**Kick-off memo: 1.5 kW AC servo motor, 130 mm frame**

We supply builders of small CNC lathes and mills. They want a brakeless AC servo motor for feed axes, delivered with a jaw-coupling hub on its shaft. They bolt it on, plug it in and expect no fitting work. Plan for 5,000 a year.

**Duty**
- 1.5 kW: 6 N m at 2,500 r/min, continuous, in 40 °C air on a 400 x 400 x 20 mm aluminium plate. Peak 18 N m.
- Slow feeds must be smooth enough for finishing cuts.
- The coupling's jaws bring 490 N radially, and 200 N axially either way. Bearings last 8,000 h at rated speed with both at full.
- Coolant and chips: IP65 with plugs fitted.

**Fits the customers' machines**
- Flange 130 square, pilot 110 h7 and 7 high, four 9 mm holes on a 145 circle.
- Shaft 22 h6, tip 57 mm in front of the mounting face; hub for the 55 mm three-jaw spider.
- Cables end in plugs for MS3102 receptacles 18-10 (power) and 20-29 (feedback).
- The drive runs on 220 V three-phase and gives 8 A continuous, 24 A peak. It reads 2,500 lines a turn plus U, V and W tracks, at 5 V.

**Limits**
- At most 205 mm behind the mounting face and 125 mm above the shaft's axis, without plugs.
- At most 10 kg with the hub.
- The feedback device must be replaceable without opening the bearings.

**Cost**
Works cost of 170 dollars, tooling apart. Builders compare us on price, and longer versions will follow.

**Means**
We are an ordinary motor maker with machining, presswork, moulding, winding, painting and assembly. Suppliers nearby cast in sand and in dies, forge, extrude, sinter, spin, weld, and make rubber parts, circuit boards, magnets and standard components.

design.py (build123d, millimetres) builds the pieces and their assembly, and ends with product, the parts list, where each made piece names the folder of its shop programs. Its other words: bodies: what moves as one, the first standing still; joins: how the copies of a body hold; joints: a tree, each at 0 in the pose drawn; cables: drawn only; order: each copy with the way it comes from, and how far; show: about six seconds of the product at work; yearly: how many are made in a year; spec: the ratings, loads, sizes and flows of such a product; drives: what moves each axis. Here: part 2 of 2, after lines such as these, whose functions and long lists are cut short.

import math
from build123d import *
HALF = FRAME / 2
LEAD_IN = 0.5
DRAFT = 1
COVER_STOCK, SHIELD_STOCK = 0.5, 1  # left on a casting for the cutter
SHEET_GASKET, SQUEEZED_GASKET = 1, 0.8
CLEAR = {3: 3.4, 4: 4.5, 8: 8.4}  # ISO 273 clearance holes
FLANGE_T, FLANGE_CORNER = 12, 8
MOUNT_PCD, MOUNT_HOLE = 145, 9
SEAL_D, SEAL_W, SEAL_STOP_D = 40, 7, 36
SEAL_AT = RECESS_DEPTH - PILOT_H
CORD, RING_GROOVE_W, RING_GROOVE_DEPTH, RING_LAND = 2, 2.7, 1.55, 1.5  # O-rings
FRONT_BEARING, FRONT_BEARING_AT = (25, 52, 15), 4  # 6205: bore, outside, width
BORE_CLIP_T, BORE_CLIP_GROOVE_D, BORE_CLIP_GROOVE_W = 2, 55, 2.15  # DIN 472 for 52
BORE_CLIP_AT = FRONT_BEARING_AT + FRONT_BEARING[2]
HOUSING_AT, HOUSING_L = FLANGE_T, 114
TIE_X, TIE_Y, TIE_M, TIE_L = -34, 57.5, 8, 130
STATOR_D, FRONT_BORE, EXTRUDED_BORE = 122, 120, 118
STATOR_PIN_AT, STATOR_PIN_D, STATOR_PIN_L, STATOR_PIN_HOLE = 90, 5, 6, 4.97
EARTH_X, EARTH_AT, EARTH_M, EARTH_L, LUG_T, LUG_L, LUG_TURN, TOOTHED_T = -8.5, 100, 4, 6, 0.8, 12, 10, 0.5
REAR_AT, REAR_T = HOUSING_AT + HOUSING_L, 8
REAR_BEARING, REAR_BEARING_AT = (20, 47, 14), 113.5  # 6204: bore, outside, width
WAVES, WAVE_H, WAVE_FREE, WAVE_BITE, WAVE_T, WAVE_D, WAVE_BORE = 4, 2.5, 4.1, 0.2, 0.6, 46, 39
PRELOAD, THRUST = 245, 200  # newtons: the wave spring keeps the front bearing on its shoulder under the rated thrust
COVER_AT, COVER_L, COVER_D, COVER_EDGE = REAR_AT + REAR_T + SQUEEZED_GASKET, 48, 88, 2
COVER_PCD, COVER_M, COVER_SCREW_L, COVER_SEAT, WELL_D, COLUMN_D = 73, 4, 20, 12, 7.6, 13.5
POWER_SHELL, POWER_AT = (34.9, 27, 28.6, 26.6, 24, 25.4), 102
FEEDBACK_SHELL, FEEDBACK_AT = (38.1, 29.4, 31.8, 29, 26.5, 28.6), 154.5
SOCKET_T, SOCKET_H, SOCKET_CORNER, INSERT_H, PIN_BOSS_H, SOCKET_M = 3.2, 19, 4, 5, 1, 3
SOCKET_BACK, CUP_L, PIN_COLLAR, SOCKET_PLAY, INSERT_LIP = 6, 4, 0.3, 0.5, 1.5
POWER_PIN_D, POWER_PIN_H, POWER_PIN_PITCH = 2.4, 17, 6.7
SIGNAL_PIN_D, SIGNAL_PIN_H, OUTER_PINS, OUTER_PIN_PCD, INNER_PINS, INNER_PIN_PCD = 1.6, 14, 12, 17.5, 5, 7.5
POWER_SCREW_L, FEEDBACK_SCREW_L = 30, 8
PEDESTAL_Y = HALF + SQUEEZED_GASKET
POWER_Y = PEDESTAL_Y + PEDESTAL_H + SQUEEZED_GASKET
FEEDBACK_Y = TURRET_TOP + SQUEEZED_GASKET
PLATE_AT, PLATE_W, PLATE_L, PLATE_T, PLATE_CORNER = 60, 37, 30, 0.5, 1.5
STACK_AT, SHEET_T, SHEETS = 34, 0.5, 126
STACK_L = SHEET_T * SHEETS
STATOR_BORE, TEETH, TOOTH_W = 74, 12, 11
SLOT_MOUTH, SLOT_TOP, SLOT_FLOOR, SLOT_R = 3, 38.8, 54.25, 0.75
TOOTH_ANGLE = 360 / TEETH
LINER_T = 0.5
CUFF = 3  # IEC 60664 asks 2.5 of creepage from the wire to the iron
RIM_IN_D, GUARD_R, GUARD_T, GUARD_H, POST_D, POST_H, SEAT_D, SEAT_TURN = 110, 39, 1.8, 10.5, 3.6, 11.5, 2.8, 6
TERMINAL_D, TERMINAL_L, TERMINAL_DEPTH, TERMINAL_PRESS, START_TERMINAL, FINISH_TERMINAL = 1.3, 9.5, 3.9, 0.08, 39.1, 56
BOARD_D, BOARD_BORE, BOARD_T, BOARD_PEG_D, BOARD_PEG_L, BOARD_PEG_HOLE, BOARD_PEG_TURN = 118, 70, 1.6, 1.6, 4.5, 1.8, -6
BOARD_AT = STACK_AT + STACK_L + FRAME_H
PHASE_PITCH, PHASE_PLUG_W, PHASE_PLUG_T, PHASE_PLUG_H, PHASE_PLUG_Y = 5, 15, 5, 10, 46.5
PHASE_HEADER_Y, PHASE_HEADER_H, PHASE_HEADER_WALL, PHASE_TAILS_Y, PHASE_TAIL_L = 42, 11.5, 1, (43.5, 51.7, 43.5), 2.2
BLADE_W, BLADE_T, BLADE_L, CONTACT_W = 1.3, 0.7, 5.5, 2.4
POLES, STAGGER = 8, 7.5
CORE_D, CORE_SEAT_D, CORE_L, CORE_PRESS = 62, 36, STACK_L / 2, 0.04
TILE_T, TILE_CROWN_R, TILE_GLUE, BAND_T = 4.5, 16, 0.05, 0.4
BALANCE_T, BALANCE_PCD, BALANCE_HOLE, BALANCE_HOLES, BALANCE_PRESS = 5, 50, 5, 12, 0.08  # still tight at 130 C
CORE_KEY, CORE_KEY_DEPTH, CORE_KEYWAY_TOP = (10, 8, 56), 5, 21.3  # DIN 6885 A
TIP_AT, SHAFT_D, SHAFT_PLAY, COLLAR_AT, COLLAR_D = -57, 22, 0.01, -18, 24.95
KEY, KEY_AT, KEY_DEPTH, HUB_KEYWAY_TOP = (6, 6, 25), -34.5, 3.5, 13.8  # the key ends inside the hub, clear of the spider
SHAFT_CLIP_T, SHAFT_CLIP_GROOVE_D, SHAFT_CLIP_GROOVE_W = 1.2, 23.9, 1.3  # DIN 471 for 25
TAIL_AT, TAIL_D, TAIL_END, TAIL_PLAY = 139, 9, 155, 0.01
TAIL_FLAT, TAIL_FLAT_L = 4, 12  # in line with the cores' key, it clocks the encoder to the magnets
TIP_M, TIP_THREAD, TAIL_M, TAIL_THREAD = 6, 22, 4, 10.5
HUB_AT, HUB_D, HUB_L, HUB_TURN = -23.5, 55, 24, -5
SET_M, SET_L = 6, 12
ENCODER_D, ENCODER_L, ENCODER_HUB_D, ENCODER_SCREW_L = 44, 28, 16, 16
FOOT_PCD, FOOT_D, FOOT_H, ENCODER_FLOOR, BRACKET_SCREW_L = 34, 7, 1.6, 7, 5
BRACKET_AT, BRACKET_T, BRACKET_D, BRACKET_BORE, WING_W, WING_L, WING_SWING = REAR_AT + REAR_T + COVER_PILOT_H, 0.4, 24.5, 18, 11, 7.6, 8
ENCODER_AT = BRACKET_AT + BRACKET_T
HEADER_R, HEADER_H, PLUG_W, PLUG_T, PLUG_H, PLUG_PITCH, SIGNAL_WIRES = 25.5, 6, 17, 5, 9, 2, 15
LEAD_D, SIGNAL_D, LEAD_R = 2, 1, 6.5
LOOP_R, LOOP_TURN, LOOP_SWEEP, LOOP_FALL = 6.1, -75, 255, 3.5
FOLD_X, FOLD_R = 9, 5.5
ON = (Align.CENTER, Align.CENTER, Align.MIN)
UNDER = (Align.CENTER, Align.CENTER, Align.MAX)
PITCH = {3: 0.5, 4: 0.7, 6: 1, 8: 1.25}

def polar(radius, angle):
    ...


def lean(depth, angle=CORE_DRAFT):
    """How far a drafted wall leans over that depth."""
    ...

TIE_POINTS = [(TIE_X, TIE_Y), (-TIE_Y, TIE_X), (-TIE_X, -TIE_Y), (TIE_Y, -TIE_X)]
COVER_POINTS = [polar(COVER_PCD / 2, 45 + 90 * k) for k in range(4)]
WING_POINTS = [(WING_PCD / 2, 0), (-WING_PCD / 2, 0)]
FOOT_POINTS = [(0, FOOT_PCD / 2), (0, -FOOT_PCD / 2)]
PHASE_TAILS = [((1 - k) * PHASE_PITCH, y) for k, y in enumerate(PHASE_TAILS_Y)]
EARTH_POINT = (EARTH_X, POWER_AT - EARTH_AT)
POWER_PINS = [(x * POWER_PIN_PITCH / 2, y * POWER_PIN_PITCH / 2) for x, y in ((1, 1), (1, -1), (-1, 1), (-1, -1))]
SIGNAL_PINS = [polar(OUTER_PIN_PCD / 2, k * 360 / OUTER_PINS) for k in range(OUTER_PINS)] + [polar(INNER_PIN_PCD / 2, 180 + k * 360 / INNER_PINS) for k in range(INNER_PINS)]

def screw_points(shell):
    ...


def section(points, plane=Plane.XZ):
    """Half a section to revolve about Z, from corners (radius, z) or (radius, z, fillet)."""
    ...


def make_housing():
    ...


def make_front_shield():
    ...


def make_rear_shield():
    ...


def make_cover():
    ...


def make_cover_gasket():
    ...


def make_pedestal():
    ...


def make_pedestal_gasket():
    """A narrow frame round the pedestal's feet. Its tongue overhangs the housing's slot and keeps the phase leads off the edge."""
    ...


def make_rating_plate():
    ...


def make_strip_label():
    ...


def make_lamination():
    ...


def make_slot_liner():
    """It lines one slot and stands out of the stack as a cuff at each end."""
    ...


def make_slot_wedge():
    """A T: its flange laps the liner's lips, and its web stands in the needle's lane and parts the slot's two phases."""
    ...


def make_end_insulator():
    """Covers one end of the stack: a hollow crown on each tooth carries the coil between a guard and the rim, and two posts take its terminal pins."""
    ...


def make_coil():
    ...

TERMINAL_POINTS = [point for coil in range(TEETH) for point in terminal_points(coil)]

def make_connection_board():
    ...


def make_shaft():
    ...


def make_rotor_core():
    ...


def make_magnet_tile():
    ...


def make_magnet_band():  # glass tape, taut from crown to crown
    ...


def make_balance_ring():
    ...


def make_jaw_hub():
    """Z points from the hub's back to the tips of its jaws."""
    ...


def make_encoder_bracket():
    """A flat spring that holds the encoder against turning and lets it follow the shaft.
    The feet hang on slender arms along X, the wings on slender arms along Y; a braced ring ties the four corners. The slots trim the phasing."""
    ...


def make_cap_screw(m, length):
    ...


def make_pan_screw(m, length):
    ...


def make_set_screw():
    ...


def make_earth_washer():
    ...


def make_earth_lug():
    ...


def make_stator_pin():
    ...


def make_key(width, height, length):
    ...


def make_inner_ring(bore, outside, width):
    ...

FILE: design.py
def make_outer_ring(bore, outside, width):
    """With the row of balls and both seals, which lie a little below the faces."""
    r, land, seal = outside / 2, (bore + 0.34 * (outside - bore)) / 2, outside / 2 - 3.5
    with BuildPart() as part:
        revolve(section([(land, 0.5), (seal, 0.5), (seal, 0), (r, 0, 1), (r, width, 1), (seal, width), (seal, width - 0.5), (land, width - 0.5)]), Axis.Z)
        with Locations((0, 0, width / 2)):
            Torus((bore + outside) / 4, width / 4)
    return part.part


def make_circlip(groove, width, thickness):
    """A positive width stands out from a shaft's groove, a negative one in from a bore's."""
    eye = groove / 2 + 0.7 * width
    with BuildPart() as part:
        with BuildSketch():
            Circle(max(groove / 2, groove / 2 + width))
            with Locations(polar(eye, 78), polar(eye, 102)):
                Circle(0.6 * abs(width))
            with BuildSketch(mode=Mode.SUBTRACT):
                Circle(min(groove / 2, groove / 2 + width))
                if width < 0:
                    with Locations(polar(eye, 78), polar(eye, 102)):
                        Circle(0.6 * abs(width), mode=Mode.SUBTRACT)
            with Locations(polar(eye, 78), polar(eye, 102)):
                Circle(0.3 * abs(width), mode=Mode.SUBTRACT)
            Rectangle(groove / 14, groove, align=(Align.CENTER, Align.MIN), mode=Mode.SUBTRACT)
        extrude(amount=thickness)
    return part.part


def make_wave_spring():
    rise = WAVE_H + WAVE_BITE - WAVE_T
    with BuildPart() as part:
        inner, outer = [Edge.make_spline([(*polar(d / 2, a), rise * (1 + math.cos(math.radians(WAVES * a))) / 2) for a in range(0, 360, 15)], periodic=True, parameters=list(range(25))) for d in (WAVE_BORE, WAVE_D)]
        add(Solid.extrude(Face.make_surface_from_curves(inner, outer), (0, 0, WAVE_T)))
    return part.part


def make_lip_seal():
    """Its sprung lip faces out, against water and gear oil; grease lies between that and the second lip behind it."""
    r, lip = SEAL_D / 2, COLLAR_D / 2 - 0.15
    with BuildPart() as part:
        revolve(section([(r - 2, 0), (r, 0), (r, SEAL_W - LEAD_IN), (r - LEAD_IN, SEAL_W), (lip + 0.1, SEAL_W), (lip + 0.1, SEAL_W - 0.4), (lip + 1.2, 5.5), (lip + 1.2, 4.5), (lip, 2.4), (lip, 2), (lip + 1, 1),
                         (lip + 2.6, 1), (lip + 2.6, 5), (r - 2, 5)]), Axis.Z)
        with Locations((0, 0, 2.4)):  # garter spring
            Torus(lip + 2.7, 0.8)
    return part.part


def make_o_ring(bore):
    with BuildPart() as part:
        Torus(bore / 2 - CORD / 2, CORD / 2)
    return part.part


def make_socket_flange(shell, thickness, hole):
    with BuildPart() as part:
        with BuildSketch():
            RectangleRounded(shell[0], shell[0], SOCKET_CORNER)
            Circle(hole / 2, mode=Mode.SUBTRACT)
            with Locations(*screw_points(shell)):
                Circle(CLEAR[SOCKET_M] / 2 - 0.1, mode=Mode.SUBTRACT)
        extrude(amount=thickness)
    return part.part


def make_socket_shell(shell):
    thread, rim, bore, body = [d / 2 for d in shell[2:]]
    top, seat = SOCKET_T + SOCKET_H, SOCKET_T + INSERT_H
    floor = seat - INSERT_LIP
    with BuildPart() as part:
        add(make_socket_flange(shell, SOCKET_T, 2 * body))
        revolve(section([(body - 2, -SOCKET_BACK), (body, -SOCKET_BACK), (body, 0), (thread, 0), (thread, top - 3), (rim, top - 2), (rim, top, 0.4), (bore, top, 0.4), (bore, floor), (body - 2, floor),
                         (body - 2, SOCKET_T), (body - 1, SOCKET_T), (body - 1, 0), (body - 2, 0)]), Axis.Z)
        with Locations((-bore, 0, seat)):  # the key that polarises the plug
            Box(2.4, 1.6, SOCKET_H - INSERT_H - 1, align=ON)
    return part.part


def make_socket_insert(shell, pins, pin):
    """Neoprene, which seals on the shell and round each pin. Its rib lies in a groove of the shell, and the plug's barrel seats on its lip."""
    with BuildPart() as part:
        with Locations((0, 0, -SOCKET_BACK)):
            Cylinder(shell[5] / 2 - 2, SOCKET_BACK + SOCKET_T + INSERT_H, align=ON)
        Cylinder(shell[5] / 2 - 1, SOCKET_T, align=ON)
        with Locations((0, 0, SOCKET_T + INSERT_H)):
            Cylinder(shell[4] / 2, INSERT_LIP, align=UNDER)
        with Locations((0, 0, SOCKET_T + INSERT_H)), Locations(*pins):
            Cylinder(0.8 * pin, PIN_BOSS_H, align=ON)
        with Locations(*pins):
            Hole(pin / 2)
            Cylinder(pin / 2 + PIN_COLLAR, SOCKET_T, align=ON, mode=Mode.SUBTRACT)
    return part.part


def make_socket_pin(d, height):
    """A round-nosed pin with a solder cup at its back."""
    r, collar, back, top = d / 2, d / 2 + PIN_COLLAR, -SOCKET_BACK - CUP_L, SOCKET_T + height
    with BuildPart() as part:
        revolve(section([(collar, back), (collar, -SOCKET_BACK), (r, -SOCKET_BACK), (r, 0), (collar, 0), (collar, SOCKET_T), (r, SOCKET_T), (r, top, 0.9 * r), (0, top),
                         (0, back + CUP_L - 1), (r - 0.1, back + CUP_L - 1), (r - 0.1, back)]), Axis.Z)
    return part.part


def make_terminal_pin():
    with BuildPart() as part:
        Cylinder(TERMINAL_D / 2, TERMINAL_L, align=ON)
        chamfer(part.edges().filter_by(GeomType.CIRCLE), 0.4)
    return part.part


def phase_plug_outline(play):
    """A groove off the middle lets the plug in one way only."""
    with BuildSketch() as sketch:
        RectangleRounded(PHASE_PLUG_W + play, PHASE_PLUG_T + play, 1)
        with Locations((PHASE_PITCH / 2, -PHASE_PLUG_T / 2)):
            Rectangle(1.2 - play, 1.6 - play, mode=Mode.SUBTRACT)
    return sketch.sketch


PHASE_MOUTH = Plane((0, PHASE_PLUG_Y, PHASE_HEADER_WALL + PHASE_PLUG_T / 2), x_dir=(1, 0, 0), z_dir=(0, 1, 0))


def make_header_pin(tail):
    """A bent strip from its tail in the board to its blade in the header's mouth; the middle one's tail is set apart, for creepage."""
    back, floor, middle = PHASE_TAILS_Y[0], BLADE_T / 2 + 0.1, PHASE_MOUTH.origin.Z
    under = [(tail, floor), (back, floor)] if tail > back else []
    with BuildPart() as part:
        with BuildSketch(Plane.YZ):
            with BuildLine():
                FilletPolyline((tail, -PHASE_TAIL_L), *under, (back, middle), (PHASE_PLUG_Y + BLADE_L, middle), radius=BLADE_T)
            trace(line_width=BLADE_T)
        extrude(amount=BLADE_W / 2, both=True)
    return part.part


def make_phase_header():
    """It lies on the board and takes the plug from above."""
    with BuildPart() as part:
        with Locations((0, PHASE_HEADER_Y)):
            Box(PHASE_PLUG_W + 2 * PHASE_HEADER_WALL, PHASE_HEADER_H, PHASE_PLUG_T + 2 * PHASE_HEADER_WALL, align=(Align.CENTER, Align.MIN, Align.MIN))
        extrude(PHASE_MOUTH * phase_plug_outline(0.1), PHASE_PLUG_H, mode=Mode.SUBTRACT)
        for lane, tail in PHASE_TAILS:
            with Locations((lane, 0)):
                add(make_header_pin(tail), mode=Mode.SUBTRACT)
    return part.part


def make_phase_plug():
    with BuildPart() as part:
        extrude(phase_plug_outline(0), PHASE_PLUG_H)
        chamfer(part.edges().group_by(Axis.Z)[0], 0.3)
        with GridLocations(PHASE_PITCH, 0, len(PHASE_TAILS), 1):
            Box(CONTACT_W, CONTACT_W, PHASE_PLUG_H, align=ON, mode=Mode.SUBTRACT)
    return part.part


def make_plug_contact():
    """It is crimped on its lead and grips a blade of the header."""
    with BuildPart() as part:
        Box(CONTACT_W, CONTACT_W, PHASE_PLUG_H, align=ON)
        Box(BLADE_W + 0.2, BLADE_T, BLADE_L + 1, align=ON, mode=Mode.SUBTRACT)
    return part.part


def plug_outline(play):
    """A rib on one side lets the plug in one way only."""
    with BuildSketch() as sketch:
        Rectangle(PLUG_W + play, PLUG_T + play)
        with Locations((0, PLUG_T / 2)):
            Rectangle(3 + play, 2 + play)
    return sketch.sketch


HEADER = Plane((-HEADER_H, -HEADER_R, FEEDBACK_AT - ENCODER_AT), x_dir=(0, 0, 1), z_dir=(1, 0, 0))


def make_encoder_case():
    """Its header lies underneath and takes the plug from the side."""
    r, hub, top = ENCODER_D / 2, ENCODER_HUB_D / 2 + 0.1, FOOT_H + ENCODER_L
    with BuildPart() as part:
        revolve(section([(hub, FOOT_H), (r, FOOT_H), (r, FOOT_H + 8), (r - 0.5, FOOT_H + 8), (r - 0.5, top, 2), (hub, top)]), Axis.Z)
        with Locations(*FOOT_POINTS):
            Cylinder(FOOT_D / 2, FOOT_H, align=ON)
            Cylinder(SOCKET_M / 2, BRACKET_SCREW_L + 2, align=ON, mode=Mode.SUBTRACT)
        with Locations(HEADER.offset(-2)):
            Box(PLUG_W + 3, PLUG_T + 5, HEADER_H + 2, align=ON)
        extrude(HEADER * plug_outline(0.1), HEADER_H, mode=Mode.SUBTRACT)
    return part.part


ENCODER_SCREW_AT = TAIL_END + ENCODER_FLOOR


def make_encoder_hub():
    r, seat, top = ENCODER_HUB_D / 2, ENCODER_SCREW_AT - TAIL_AT, ENCODER_AT + FOOT_H + ENCODER_L - TAIL_AT
    bottom, hole = TAIL_END - TAIL_AT + 1, CLEAR[TAIL_M] / 2
    with BuildPart() as part:
        revolve(section([(TAIL_D / 2 + LEAD_IN, 0), (r, 0), (r, top), (4.5, top), (4.5, seat), (hole, seat), (hole, bottom), (TAIL_D / 2, bottom), (TAIL_D / 2, LEAD_IN)]), Axis.Z)
        with Locations((0, -TAIL_FLAT - 2 * TAIL_PLAY, bottom)):  # the tracks are set to this flat by the encoder's maker
            Box(TAIL_D, 1, TAIL_FLAT_L, align=(Align.CENTER, Align.MAX, Align.MAX))
    return part.part


def make_encoder_plug():
    with BuildPart() as part:
        extrude(plug_outline(0), PLUG_H)
        chamfer(part.edges().group_by(Axis.Z)[0], 0.3)
    return part.part


# ---------------------------------------------------------------- places

AXIS = Plane((0, 0, HALF), x_dir=(-1, 0, 0), z_dir=(0, 1, 0)).location
FORWARD = Rot(0, 180, 0)
UPWARD = Rot(-90, 0, 0)
DOWNWARD = Rot(90, 0, 0)


def at(station, turn=0, point=(0, 0)):
    """On the motor's axis, facing the rear."""
    return AXIS * Rot(0, 0, turn) * Pos(*point, station)


def on_top(station, height, point=(0, 0)):
    """Above the motor's axis, facing up."""
    return at(station, 0, (0, height)) * UPWARD * Pos(*point)


def spot(place, *point):
    return [round(v, 2) for v in (place * Pos(*point)).position]


SHEET_STATIONS = [STACK_AT + k * SHEET_T for k in range(SHEETS)]
TOOTH_TURNS = [k * TOOTH_ANGLE for k in range(TEETH)]
SLOT_TURNS = [turn + TOOTH_ANGLE / 2 for turn in TOOTH_TURNS]
TILE_RINGS = [(STACK_AT, HUB_TURN + STAGGER / 2 + 180 / POLES), (STACK_AT + CORE_L, HUB_TURN - STAGGER / 2 + 180 / POLES)]
POWER, FEEDBACK = on_top(POWER_AT, POWER_Y), on_top(FEEDBACK_AT, FEEDBACK_Y)
EARTH = on_top(POWER_AT, HALF, EARTH_POINT) * Rot(0, 0, LUG_TURN)
PLUG, PHASE_PLUG = at(ENCODER_AT) * HEADER.location, at(BOARD_AT + BOARD_T) * PHASE_MOUTH.location
RING_OFFSET = RING_LAND + RING_GROOVE_W / 2

if __name__ == "__main__":
    lamination, liner, wedge, insulator, coil = make_lamination(), make_slot_liner(), make_slot_wedge(), make_end_insulator(), make_coil()
    core, tile, band, balance_ring = make_rotor_core(), make_magnet_tile(), make_magnet_band(), make_balance_ring()
    tie_bolt, cover_screw = make_cap_screw(TIE_M, TIE_L), make_cap_screw(COVER_M, COVER_SCREW_L)
    power_screw, feedback_screw, bracket_screw = [make_pan_screw(SOCKET_M, length) for length in (POWER_SCREW_L, FEEDBACK_SCREW_L, BRACKET_SCREW_L)]
    power_pin, signal_pin, terminal_pin = make_socket_pin(POWER_PIN_D, POWER_PIN_H), make_socket_pin(SIGNAL_PIN_D, SIGNAL_PIN_H), make_terminal_pin()
    outer_pin, middle_pin, plug_contact = make_header_pin(PHASE_TAILS_Y[0]), make_header_pin(PHASE_TAILS_Y[1]), make_plug_contact()
    assembly = Compound(children=[
        at(HOUSING_AT) * make_housing(),  # Housing-1
        at(0) * make_front_shield(),  # Front shield-1
        at(REAR_AT) * make_rear_shield(),  # Rear shield-1
        *[at(REAR_AT + REAR_T, 0, p) * tie_bolt for p in TIE_POINTS],  # Tie bolt
        at(HOUSING_AT + RING_OFFSET) * make_o_ring(FRONT_BORE),  # Front O-ring-1
        at(REAR_AT - RING_OFFSET) * make_o_ring(STATOR_D),  # Rear O-ring-1
        at(SEAL_AT) * make_lip_seal(),  # Lip seal-1
        on_top(PLATE_AT, HALF) * make_rating_plate(),  # Rating plate-1
        on_top(FLANGE_T / 2, HALF - lean(FLANGE_T / 2 + SHIELD_STOCK, DRAFT)) * Rot(DRAFT, 0, 0) * make_strip_label(),  # Strip label-1

        *[at(station) * lamination for station in SHEET_STATIONS],  # Stator lamination
        on_top(STATOR_PIN_AT, HALF - STATOR_PIN_L) * make_stator_pin(),  # Stator pin-1
        *[at(STACK_AT - CUFF, turn) * liner for turn in SLOT_TURNS],  # Slot liner
        at(STACK_AT) * FORWARD * insulator,  # End insulator-1
        at(STACK_AT + STACK_L) * insulator,  # End insulator-2
        *[at(STACK_AT + STACK_L + POST_H - TERMINAL_DEPTH, 0, p) * terminal_pin for p in TERMINAL_POINTS],  # Terminal pin
        *[at(STACK_AT + STACK_L / 2, turn) * coil for turn in TOOTH_TURNS],  # Stator coil
        *[at(STACK_AT + STACK_L / 2, turn - 90, (0, SLOT_TOP + LINER_T)) * UPWARD * wedge for turn in SLOT_TURNS],  # Slot wedge
        at(BOARD_AT) * make_connection_board(),  # Connection board-1
        at(BOARD_AT + BOARD_T) * make_phase_header(),  # Phase header-1
        *[at(BOARD_AT + BOARD_T, 0, (lane, 0)) * outer_pin for lane in (PHASE_PITCH, -PHASE_PITCH)],  # Header outer pin
        at(BOARD_AT + BOARD_T) * middle_pin,  # Header middle pin-1
        PHASE_PLUG * make_phase_plug(),  # Phase plug-1
        *[PHASE_PLUG * Pos(lane, 0) * plug_contact for lane, _ in PHASE_TAILS],  # Plug contact

        at(0, HUB_TURN) * make_shaft(),  # Shaft-1
        at(STACK_AT + CORE_L, HUB_TURN, (0, CORE_KEY_DEPTH - CORE_SEAT_D / 2)) * DOWNWARD * make_key(*CORE_KEY),  # Core key-1
        at(STACK_AT, HUB_TURN) * core,  # Rotor core-1
        at(STACK_AT + STACK_L, HUB_TURN) * FORWARD * core,  # Rotor core-2
        *[at(start + TILE_GLUE, turn + k * 360 / POLES) * tile for start, turn in TILE_RINGS for k in range(POLES)],  # Magnet tile
        *[at(start + 0.5, turn) * band for start, turn in TILE_RINGS],  # Magnet band
        *[at(start, HUB_TURN) * balance_ring for start in (STACK_AT - BALANCE_T, STACK_AT + STACK_L)],  # Balance ring
        at(FRONT_BEARING_AT) * make_inner_ring(*FRONT_BEARING),  # Front bearing inner ring-1
        at(FRONT_BEARING_AT) * make_outer_ring(*FRONT_BEARING),  # Front bearing outer ring-1
        at(REAR_BEARING_AT) * make_inner_ring(*REAR_BEARING),  # Rear bearing inner ring-1
        at(REAR_BEARING_AT) * make_outer_ring(*REAR_BEARING),  # Rear bearing outer ring-1
        at(BORE_CLIP_AT) * make_circlip(BORE_CLIP_GROOVE_D, -4.7, BORE_CLIP_T),  # Bore circlip-1
        at(FRONT_BEARING_AT - SHAFT_CLIP_T) * make_circlip(SHAFT_CLIP_GROOVE_D, 3, SHAFT_CLIP_T),  # Shaft circlip-1
        at(REAR_BEARING_AT + REAR_BEARING[2] - WAVE_BITE / 2) * make_wave_spring(),  # Wave spring-1
        at(KEY_AT, HUB_TURN, (0, KEY_DEPTH - SHAFT_D / 2)) * DOWNWARD * make_key(*KEY),  # Shaft key-1
        at(HUB_AT, HUB_TURN) * FORWARD * make_jaw_hub(),  # Jaw hub-1
        at(HUB_AT - HUB_L / 2, HUB_TURN, (0, KEY_DEPTH - SHAFT_D / 2 - KEY[1] - SET_L)) * DOWNWARD * make_set_screw(),  # Hub set screw-1

        at(ENCODER_AT) * make_encoder_case(),  # Encoder case-1
        at(TAIL_AT, HUB_TURN) * make_encoder_hub(),  # Encoder hub-1
        at(ENCODER_SCREW_AT) * make_cap_screw(TAIL_M, ENCODER_SCREW_L),  # Encoder screw-1
        at(BRACKET_AT) * make_encoder_bracket(),  # Encoder bracket-1
        *[at(BRACKET_AT, 0, p) * FORWARD * bracket_screw for p in FOOT_POINTS],  # Bracket screw
        *[at(ENCODER_AT, 0, p) * bracket_screw for p in WING_POINTS],  # Bracket screw
        PLUG * make_encoder_plug(),  # Encoder plug-1
        at(COVER_AT - (SHEET_GASKET + SQUEEZED_GASKET) / 2) * make_cover_gasket(),  # Cover gasket-1
        at(COVER_AT) * make_cover(),  # Encoder cover-1
        *[at(COVER_AT + COVER_SEAT, 0, p) * cover_screw for p in COVER_POINTS],  # Cover screw
        FEEDBACK * Pos(0, 0, -(SHEET_GASKET + SQUEEZED_GASKET) / 2) * make_socket_flange(FEEDBACK_SHELL, SHEET_GASKET, FEEDBACK_SHELL[5] + SOCKET_PLAY),  # Feedback gasket-1
        FEEDBACK * make_socket_shell(FEEDBACK_SHELL),  # Feedback socket-1
        FEEDBACK * make_socket_insert(FEEDBACK_SHELL, SIGNAL_PINS, SIGNAL_PIN_D),  # Feedback insert-1
        *[FEEDBACK * Pos(*p) * signal_pin for p in SIGNAL_PINS],  # Feedback pin
        *[FEEDBACK * Pos(*p, SOCKET_T) * feedback_screw for p in screw_points(FEEDBACK_SHELL)],  # Feedback screw

        EARTH * make_earth_lug(),  # Earth lug-1
        EARTH * Pos(0, 0, LUG_T) * make_earth_washer(),  # Earth washer-1
        EARTH * Pos(0, 0, LUG_T + TOOTHED_T) * make_pan_screw(EARTH_M, EARTH_L),  # Earth screw-1
        on_top(POWER_AT, PEDESTAL_Y - (SHEET_GASKET + SQUEEZED_GASKET) / 2) * make_pedestal_gasket(),  # Pedestal gasket-1
        on_top(POWER_AT, PEDESTAL_Y) * make_pedestal(),  # Pedestal-1
        POWER * Pos(0, 0, -(SHEET_GASKET + SQUEEZED_GASKET) / 2) * make_socket_flange(POWER_SHELL, SHEET_GASKET, POWER_SHELL[5] + SOCKET_PLAY),  # Power gasket-1
        POWER * make_socket_shell(POWER_SHELL),  # Power socket-1
        POWER * make_socket_insert(POWER_SHELL, POWER_PINS, POWER_PIN_D),  # Power insert-1
        *[POWER * Pos(*p) * power_pin for p in POWER_PINS],  # Power pin
        *[POWER * Pos(*p, SOCKET_T) * power_screw for p in screw_points(POWER_SHELL)],  # Power screw
    ])


def copies(name, count, first=1):
    return [f"{name}-{k}" for k in range(first, first + count)]


def put(names, way=None, travel=0, **more):
    names = [names] if isinstance(names, str) else names
    return {"put": names, **({"from": way, "travel": travel} if way else {}), **more}


def radial(turn):
    """Outward from the axis, at that angle from the pieces' X."""
    x, y = polar(1, turn)
    return [round(-x, 4), 0, round(y, 4)]


def made(folder, material, finish, **more):
    return {"folder": folder, "material": material, "finish": finish, **more}


def bought(name, finish, material=None, grams=None, **more):
    return {"bought": name, "finish": finish, **({"material": material} if material else {}), **({"grams": grams} if grams else {}), **more}


def sealing_screw(length):
    thread = {"male": True, "d": SOCKET_M, "pitch": PITCH[SOCKET_M], "from": [0, 0, 0], "to": [0, 0, -length]}
    return bought(f"pan-head sealing screw M{SOCKET_M}x{length}, with an O-ring in its head", "stainless steel", "stainless steel 304", threads=[thread])


FRONT, REAR, UP = [0, -1, 0], [0, 1, 0], [0, 0, 1]
BLACK, SHELL_GREY = "#232426 paint", "#636566 paint"
POWER_SOCKET = "MS3102E18-10P sealed box receptacle, IP67, 4 pins, 500 V 23 A"
FEEDBACK_SOCKET = "MS3102E20-29P sealed box receptacle, IP67, 17 pins"
BOARD_HEADER = "right-angle board header, 3 ways, 5 mm pitch, keyed, 400 V 20 A, 150 C"
CRIMP_PLUG = "crimp plug, 3 ways, 5 mm pitch, keyed and latching, 400 V 20 A, 150 C"
ENCODER = "incremental encoder 44 mm, 9 mm hollow shaft with flat, 2500 lines, 8-pole UVW, line driver, 5 V 0.75 W"
LAMINATIONS, COILS, LINERS, WEDGES = copies("Stator lamination", SHEETS), copies("Stator coil", TEETH), copies("Slot liner", TEETH), copies("Slot wedge", TEETH)
TERMINAL_PINS, HEADER_PINS = copies("Terminal pin", len(TERMINAL_POINTS)), [*copies("Header outer pin", 2), "Header middle pin-1"]
TILES = [copies("Magnet tile", POLES, 1 + ring * POLES) for ring in range(2)]


def passing(place, point, heading):
    """A point on a lead's way, and its direction there."""
    way = ((place * Pos(*heading)).position - place.position).normalized()
    return ["frame", spot(place, *point), [round(v, 2) for v in way]]


def cup(socket, pin, way):
    return passing(socket, (*pin, -SOCKET_BACK - CUP_L), (0, 0, way))


def off_cup(pin, swing, turn):
    """Where a lead that leaves a cup of the power socket has bent that far toward that side."""
    down, out = polar(LEAD_R, 90 - swing)
    return passing(POWER * Pos(*pin, -SOCKET_BACK - CUP_L) * Rot(0, 0, turn), (LEAD_R - out, 0, -down), (down, 0, -out))


def phase_lead(way, pin, colour):
    """From a solder cup in one S through the grommet, straight down into its way of the plug: it has no slack that could reach the rotor."""
    lane, behind = PHASE_TAILS[way][0], BOARD_AT + BOARD_T + PHASE_MOUTH.origin.Z - POWER_AT
    run, turn = math.hypot(lane - pin[0], behind + pin[1]), math.degrees(math.atan2(-behind - pin[1], lane - pin[0]))
    swing = math.degrees(math.acos(max(1 - run / 2 / LEAD_R, 0)))
    drop, rise = 2 * polar(LEAD_R, swing)[1], polar(LEAD_R, 90 - swing)
    upright = POWER * Pos(lane, -behind, -SOCKET_BACK - CUP_L - drop) * Rot(0, 0, turn)
    level = [passing(upright, (rise[1] - LEAD_R, 0, rise[0]), (rise[0], 0, -rise[1]))] if run > 2 * LEAD_R else []
    return {"d": LEAD_D, "finish": f"{colour} plastic", "through": [
        cup(POWER, pin, -1), off_cup(pin, swing, turn), *level, passing(upright, (0, 0, 0), (0, 0, -1)), passing(PHASE_PLUG, (lane, 0, PHASE_PLUG_H), (0, 0, -1))]}


def earth_lead(pin):
    """From its solder cup down a slack loop in the pedestal, into the barrel of the lug."""
    loop = POWER * Pos(*pin, -SOCKET_BACK - CUP_L - LEAD_R) * Rot(0, 0, LOOP_TURN) * Pos(LEAD_R, LOOP_R)
    return {"d": LEAD_D, "finish": "green plastic", "through": [
        cup(POWER, pin, -1), off_cup(pin, 90, LOOP_TURN),
        *[passing(loop * Rot(0, 0, k * LOOP_SWEEP / 3), (0, -LOOP_R, -k * LOOP_FALL / 3), (math.radians(LOOP_SWEEP) * LOOP_R, 0, -LOOP_FALL)) for k in (1, 2, 3)],
        passing(EARTH, (LUG_L, 0, 2), (-1, 0, 0))]}


def signal_wire(k):
    """From one way of the encoder's plug half round the encoder, through a service fold in the turret, and up to its solder cup."""
    pins = sorted(SIGNAL_PINS[:SIGNAL_WIRES], key=lambda p: (-round(p[1], 1), p[0]))
    column, row = divmod(k, 2)
    pin = sorted(pins[2 * column:2 * column + 2])[row]
    along, across = (column - SIGNAL_WIRES // 2 / 2) * PLUG_PITCH, (row - 0.5) * PLUG_PITCH
    colour = ("grey", "red", "black", "blue", "orange", "purple", "brown", "white")[k % 8]
    station, cups = FEEDBACK_AT + along, FEEDBACK_Y - SOCKET_BACK - CUP_L
    left, right = at(station, 0, (-FOLD_X, HEADER_R + FOLD_R)), at(station, 0, (FOLD_X, HEADER_R + 3 * FOLD_R))
    shift, rise = pin[0] - FOLD_X - FOLD_R - across, cups - HEADER_R - 3 * FOLD_R
    return {"d": SIGNAL_D, "finish": f"{colour} plastic", "through": [
        passing(PLUG, (along, across, PLUG_H), (0, 0, 1)),
        *[passing(at(station, turn), (HEADER_R + across, 0, 0), (0, 1, 0)) for turn in (-45, 0, 45, 90)],
        *[passing(left, (*polar(FOLD_R - across, turn), 0), (*polar(1, turn - 90), 0)) for turn in (270, 180, 90)],
        *[passing(right, (*polar(FOLD_R + across, turn), 0), (*polar(1, turn + 90), 0)) for turn in (-90, 0)],
        passing(right, (FOLD_R + across + shift / 2, rise / 2, (-pin[1] - along) / 2), (shift, max(rise ** 2 - shift ** 2, 0) / 2 / rise, 0)),
        cup(FEEDBACK, pin, 1)]}


product = {
    "name": "AC servo motor",
    "yearly": 5000,
    "pieces": {
        "Housing": made("housing", "aluminium 6063-T6", BLACK),  # bores, end faces and all that lies under the pedestal are masked
        "Front shield": made("front_shield", "aluminium A356", "aluminium"),
        "Rear shield": made("rear_shield", "aluminium A356", BLACK),  # heat-treated to T6
        "Encoder cover": made("encoder_cover", "aluminium A380", BLACK),
        "Pedestal": made("pedestal", "aluminium A380", BLACK),  # its underside and feet are masked
        "Cover gasket": made("cover_gasket", "rubber NBR", "black rubber"),
        "Pedestal gasket": made("pedestal_gasket", "rubber NBR", "black rubber"),
        "Rating plate": made("rating_plate", "aluminium 1050-H14", "#e8dcc0 paint"),
        "Strip label": made("strip_label", "PET", "white plastic"),
        "Stator lamination": made("stator_lamination", "electrical steel M400-50A", "steel"),  # coated on both sides, with bonding varnish
        "Slot liner": made("slot_liner", "PPS", "#e9e4d0 plastic"),
        "Slot wedge": made("slot_wedge", "PPS-GF40", "#d9d2b8 plastic"),
        "End insulator": made("end_insulator", "PPS-GF40", "#d9d2b8 plastic"),
        "Stator coil": made("stator_coil", "copper", "#b8662a paint", flexible=True),  # needle-wound on the tooth from bought enamelled wire
        "Connection board": made("connection_board", "FR4", "green plastic"),
        "Shaft": made("shaft", "steel C45", "steel"),  # from tempered bar; the seal's track is plunge-ground to Ra 0.4
        "Rotor core": made("rotor_core", "sintered steel", "steel"),
        "Balance ring": made("balance_ring", "aluminium 6061-T6", "aluminium"),
        "Jaw hub": made("jaw_hub", "steel C45", "steel"),
        "Encoder bracket": made("encoder_bracket", "stainless spring steel 301", "stainless steel", flexible=True),
        "Magnet tile": bought("NdFeB N42SH arc magnet, nickel plated", "nickel", "NdFeB", 19),  # magnetised on the rotor, north and south in turn
        "Magnet band": bought("glass-fibre banding tape with epoxy, class F", "#c9b56a plastic", "glass fibre", 5),
        "Front bearing inner ring": {"bought": "BEARING 6205"},  # both bearings are 2RS, greased for life
        "Front bearing outer ring": {"bought": "BEARING 6205"},
        "Rear bearing inner ring": {"bought": "BEARING 6204"},
        "Rear bearing outer ring": {"bought": "BEARING 6204"},
        "Bore circlip": bought("circlip DIN 472 52x2", "blackened steel", "spring steel", flexible=True),
        "Shaft circlip": bought("circlip DIN 471 25x1.2", "blackened steel", "spring steel", flexible=True),
        "Wave spring": bought(f"wave washer for a 47 mm bearing, {WAVES} waves, {WAVE_T} thick, free height {WAVE_FREE}, {PRELOAD} N at {WAVE_H}", "blackened steel", "spring steel", flexible=True),  # drawn 0.2 into its seats, not at its free height

        "Lip seal": bought(f"double-lip shaft seal DIN 3760 AS 25x{SEAL_D}x{SEAL_W}, stainless spring, greased", "black rubber", "rubber FKM", 9),
        "Front O-ring": {"bought": f"ORING {FRONT_BORE - 2 * CORD}x{CORD}"},
        "Rear O-ring": {"bought": f"ORING {STATOR_D - 2 * CORD}x{CORD}"},
        "Core key": bought("parallel key DIN 6885 A 10x8x56", "steel", "steel C45"),
        "Shaft key": bought("parallel key DIN 6885 A {}x{}x{}".format(*KEY), "steel", "steel C45"),
        "Stator pin": {"bought": f"ISO2338 {STATOR_PIN_D}x{STATOR_PIN_L}"},
        "Tie bolt": bought(f"ISO4762 M{TIE_M}x{TIE_L}", "blackened steel"),  # tightened to 10 N m
        "Cover screw": {"bought": f"ISO4762 M{COVER_M}x{COVER_SCREW_L}"},
        "Encoder screw": {"bought": f"ISO4762 M{TAIL_M}x{ENCODER_SCREW_L}"},
        "Bracket screw": {"bought": f"ISO7045 M{SOCKET_M}x{BRACKET_SCREW_L}"},
        "Power screw": sealing_screw(POWER_SCREW_L),  # tightened to 0.8 N m; the sockets' tapped holes lead inside, so their screws seal
        "Feedback screw": sealing_screw(FEEDBACK_SCREW_L),
        "Earth screw": {"bought": f"ISO7045 M{EARTH_M}x{EARTH_L}"},
        "Earth washer": bought("toothed lock washer DIN 6797 A 4.3", "zinc steel", "spring steel"),
        "Earth lug": bought("ring terminal DIN 46234 M4, 1 to 2.5 mm2", "tin", "copper"),
        "Hub set screw": {"bought": f"ISO4026 M{SET_M}x{SET_L}"},
        "Encoder case": bought(ENCODER, "#30343a plastic", "aluminium", 95, threads=[{"male": False, "d": SOCKET_M, "pitch": PITCH[SOCKET_M], "from": [*p, 0], "to": [*p, BRACKET_SCREW_L + 2]} for p in FOOT_POINTS]),
        "Encoder hub": bought(ENCODER, "stainless steel", "stainless steel 303", 30),
        "Encoder plug": bought("crimp plug, 2 x 8 ways, 2 mm pitch, keyed", "white plastic", "PA6", 2),
        "Terminal pin": bought(f"knurled solder pin {TERMINAL_D}x{TERMINAL_L}, tinned", "tin", "copper"),
        "Phase header": bought(BOARD_HEADER, "black plastic", "PPS-GF40"),
        "Header outer pin": bought(BOARD_HEADER, "tin", "copper"),
        "Header middle pin": bought(BOARD_HEADER, "tin", "copper"),
        "Phase plug": bought(CRIMP_PLUG, "white plastic", "PPS-GF40"),
        "Plug contact": bought(CRIMP_PLUG, "tin", "phosphor bronze"),
        "Power socket": bought(POWER_SOCKET, SHELL_GREY, "aluminium"),
        "Power insert": bought(POWER_SOCKET, "#3a3d38 plastic", "rubber CR"),
        "Power pin": bought(POWER_SOCKET, "silver", "brass C360"),
        "Power gasket": bought("flange gasket for MS3102 shell size 18", "black rubber", "rubber CR"),
        "Feedback socket": bought(FEEDBACK_SOCKET, SHELL_GREY, "aluminium"),
        "Feedback insert": bought(FEEDBACK_SOCKET, "#3a3d38 plastic", "rubber CR"),
        "Feedback pin": bought(FEEDBACK_SOCKET, "brass", "brass C360"),
        "Feedback gasket": bought("flange gasket for MS3102 shell size 20", "black rubber", "rubber CR"),
    },
    "bodies": {
        "frame": ["Housing-1"],
        "rotor": ["Shaft-1", "Core key-1", *copies("Rotor core", 2), *TILES[0], *TILES[1], *copies("Magnet band", 2), *copies("Balance ring", 2), "Front bearing inner ring-1", "Rear bearing inner ring-1",
                  "Shaft circlip-1", "Shaft key-1", "Jaw hub-1", "Hub set screw-1", "Encoder hub-1", "Encoder screw-1"],
    },
    "joins": [  # every screw but the earth screw is also set in medium threadlocker
        *[[a, b, "glue"] for a, b in zip(LAMINATIONS, LAMINATIONS[1:])],  # bonding varnish, baked under pressure
        *[[sheet, "Housing-1", "press"] for sheet in LAMINATIONS],  # the housing is shrunk on at 170 C; this fit carries the torque and the heat
        ["Stator pin-1", "Housing-1", "press"],  # it clocks the stack as that slides in
        *[[name, "End insulator-2", "press"] for name in TERMINAL_PINS],  # pushed in hot, so that the PPS melts into the knurl; cold, the posts could crack
        *[[name, other, "solder"] for k, name in enumerate(TERMINAL_PINS) for other in (COILS[k // 2], "Connection board-1")],
        *[[name, "Connection board-1", "solder"] for name in HEADER_PINS],
        ["Phase plug-1", "Phase header-1", "press"],  # held by its contacts and a latch, and pulled by hand
        ["End insulator-1", LAMINATIONS[0], "glue"], ["End insulator-2", LAMINATIONS[-1], "glue"],  # the dipping varnish bonds insulators, liners and wedges
        *[[name, "End insulator-2", "glue"] for name in LINERS],
        *[[a, b, "glue"] for a, b in zip(WEDGES, LINERS)],
        *[[name, "Shaft-1", "press"] for name in (*copies("Rotor core", 2), *copies("Balance ring", 2), "Front bearing inner ring-1", "Rear bearing inner ring-1")],
        *[[name, f"Rotor core-{ring + 1}", "glue"] for ring in range(2) for name in (*TILES[ring], f"Balance ring-{ring + 1}")],
        *[[name, f"Magnet band-{ring + 1}", "glue"] for ring in range(2) for name in TILES[ring]],
        ["Bore circlip-1", "Front shield-1", "snap"], ["Shaft circlip-1", "Shaft-1", "snap"],
        ["Lip seal-1", "Front shield-1", "press"],  # its rubber rim is sold 0.2 over the bore and drawn as fitted
        ["Encoder plug-1", "Encoder case-1", "press"],  # held by its contacts and a friction lock, and pulled by hand
        ["Rating plate-1", "Housing-1", "glue"], ["Strip label-1", "Front shield-1", "glue"],
    ],
    "joints": [{"name": "shaft", "type": "hinge", "on": "frame", "moves": "rotor", "at": [0, 0, HALF], "axis": FRONT}],
    "drives": [{"joint": "shaft", "by": ["Stator coil-1", "Magnet tile-1"], "rated": 6, "peak": 18, "speed": 15000, "brake": False}],
    # Supply: the servo drive stands in its own cabinet, with the fuses, the overload trip and the stop circuit; the wiring ends at the two sockets.
    # Power, 220 V three-phase, 6 A rated and 18 A peak: socket pins U, V and W, three ETFE leads of AWG 16, keyed plug and header of 20 A, connection board, 12 coils in star.
    # Earth: the fourth pin, a lead of AWG 16, and a lug on the bare housing under a screw of its own; the pedestal is bonded by its four bare feet, and the socket by its screws.
    # Encoder, 5 V 0.15 A from the drive: feedback socket, 15 wires (shield, 5 V, 0 V and the pairs A, B, Z, U, V, W), keyed plug.
    "cables": [
        phase_lead(0, POWER_PINS[1], "red"),
        phase_lead(1, POWER_PINS[2], "white"),
        phase_lead(2, POWER_PINS[3], "black"),
        earth_lead(POWER_PINS[0]),
        *[signal_wire(k) for k in range(SIGNAL_WIRES)],
    ],
    "order": [
        put("Housing-1"), put("Stator pin-1", UP, 10),
        {"group": "stator", "steps": [  # dipped in varnish and baked once the board is soldered, with the header capped
            put(LAMINATIONS[0]), *[put(sheet, REAR, 5) for sheet in LAMINATIONS[1:]],
            put("End insulator-1", FRONT, 10), put("End insulator-2", REAR, 10), put(LINERS, REAR, 85), put(TERMINAL_PINS, REAR, 10),
            put(COILS, in_place="wound"), put(WEDGES, REAR, 90),
            {"group": "board", "steps": [put("Connection board-1"), put(["Phase header-1", *HEADER_PINS], REAR, 5)]}, put("@board", REAR, 10)]},
        put("@stator", REAR, 115),
        # The power socket comes with its leads, lug and plug on. It is held aside for the earth screw, then lowered plug first; the plug is guided and latched from the open rear.
        put("Pedestal gasket-1", UP, 10), put("Pedestal-1", UP, 10), put("Power gasket-1", UP, 10),
        put("Earth lug-1", UP, 25), put("Earth washer-1", UP, 25), put("Earth screw-1", UP, 35),
        put(["Power socket-1", "Power insert-1", *copies("Power pin", len(POWER_PINS)), "Phase plug-1", *copies("Plug contact", len(PHASE_TAILS))], path=[[0, 0, 22], [0, -8, 0], [0, 0, 25]]),
        put(copies("Power screw", 4), UP, 55),
        {"group": "front end", "steps": [
            put("Front shield-1"), put(["Front bearing inner ring-1", "Front bearing outer ring-1"], REAR, 25), put("Bore circlip-1", REAR, 10), put("Front O-ring-1", REAR, 15),
            {"group": "rotor", "steps": [
                put("Shaft-1"), put("Balance ring-1", REAR, 130), put("Core key-1", radial(HUB_TURN - 90), 10),
                put("Rotor core-1", REAR, 125), put(TILES[0], REAR, 35), put("Magnet band-1", in_place="wound"),
                put("Rotor core-2", REAR, 95), put(TILES[1], REAR, 35), put("Magnet band-2", in_place="wound"),
                put("Balance ring-2", REAR, 62), put(["Rear bearing inner ring-1", "Rear bearing outer ring-1"], REAR, 45)]},
            put("@rotor", REAR, 85), put("Shaft circlip-1", FRONT, 65), put("Lip seal-1", FRONT, 62)]},
        put("@front end", FRONT, 150),
        {"group": "rear end", "steps": [put("Rear shield-1"), put("Rear O-ring-1", FRONT, 15), put("Wave spring-1", FRONT, 20)]},
        put("@rear end", REAR, 45), put(copies("Tie bolt", 4), REAR, TIE_L + 5),
        {"group": "encoder", "steps": [put(["Encoder case-1", "Encoder hub-1"]), put("Encoder bracket-1", FRONT, 10), put(copies("Bracket screw", 2), FRONT, 10)]},
        # Before the wings' screws are tightened, direct current holds the rotor and the case is turned in their slots to the edge of track U.
        put("@encoder", REAR, 25), put("Encoder screw-1", REAR, 25), put(copies("Bracket screw", 2, 3), REAR, 40),
        put("Cover gasket-1", REAR, 40), put("Encoder plug-1", radial(0), 15),
        {"group": "cover", "steps": [
            put("Encoder cover-1"), put("Feedback gasket-1", UP, 10),
            put(["Feedback socket-1", "Feedback insert-1", *copies("Feedback pin", len(SIGNAL_PINS))], UP, 15), put(copies("Feedback screw", 4), UP, 32)]},
        put("@cover", REAR, 40), put(copies("Cover screw", 4), REAR, 60),
        put("Shaft key-1", radial(HUB_TURN - 90), 10), put("Jaw hub-1", FRONT, 40), put("Hub set screw-1", radial(HUB_TURN - 90), 20),
        put("Rating plate-1", UP, 5), put("Strip label-1", UP, 5),
    ],
    "show": [{"move": {"shaft": 120}, "seconds": 1}, {"move": {"shaft": -120}, "seconds": 1.2}, {"move": {"shaft": 1080}, "seconds": 2.6, "steady": True}, {"move": {"shaft": 720}, "seconds": 1.2}],
    "spec": {
        "grams": 8600,
        "volts": 220, "watts": 1500, "ip": 65,  # sealed with both plugs screwed on
        "mates": [["Front shield-1", f"PCD {MOUNT_PCD}"]],
        "loads": [{"joint": "shaft", "newton_metres": 18}, {"on": "Jaw hub-1", "newtons": 490, "way": [0, 0, -1]}, {"on": "Shaft-1", "newtons": THRUST, "way": REAR}],
    },
}
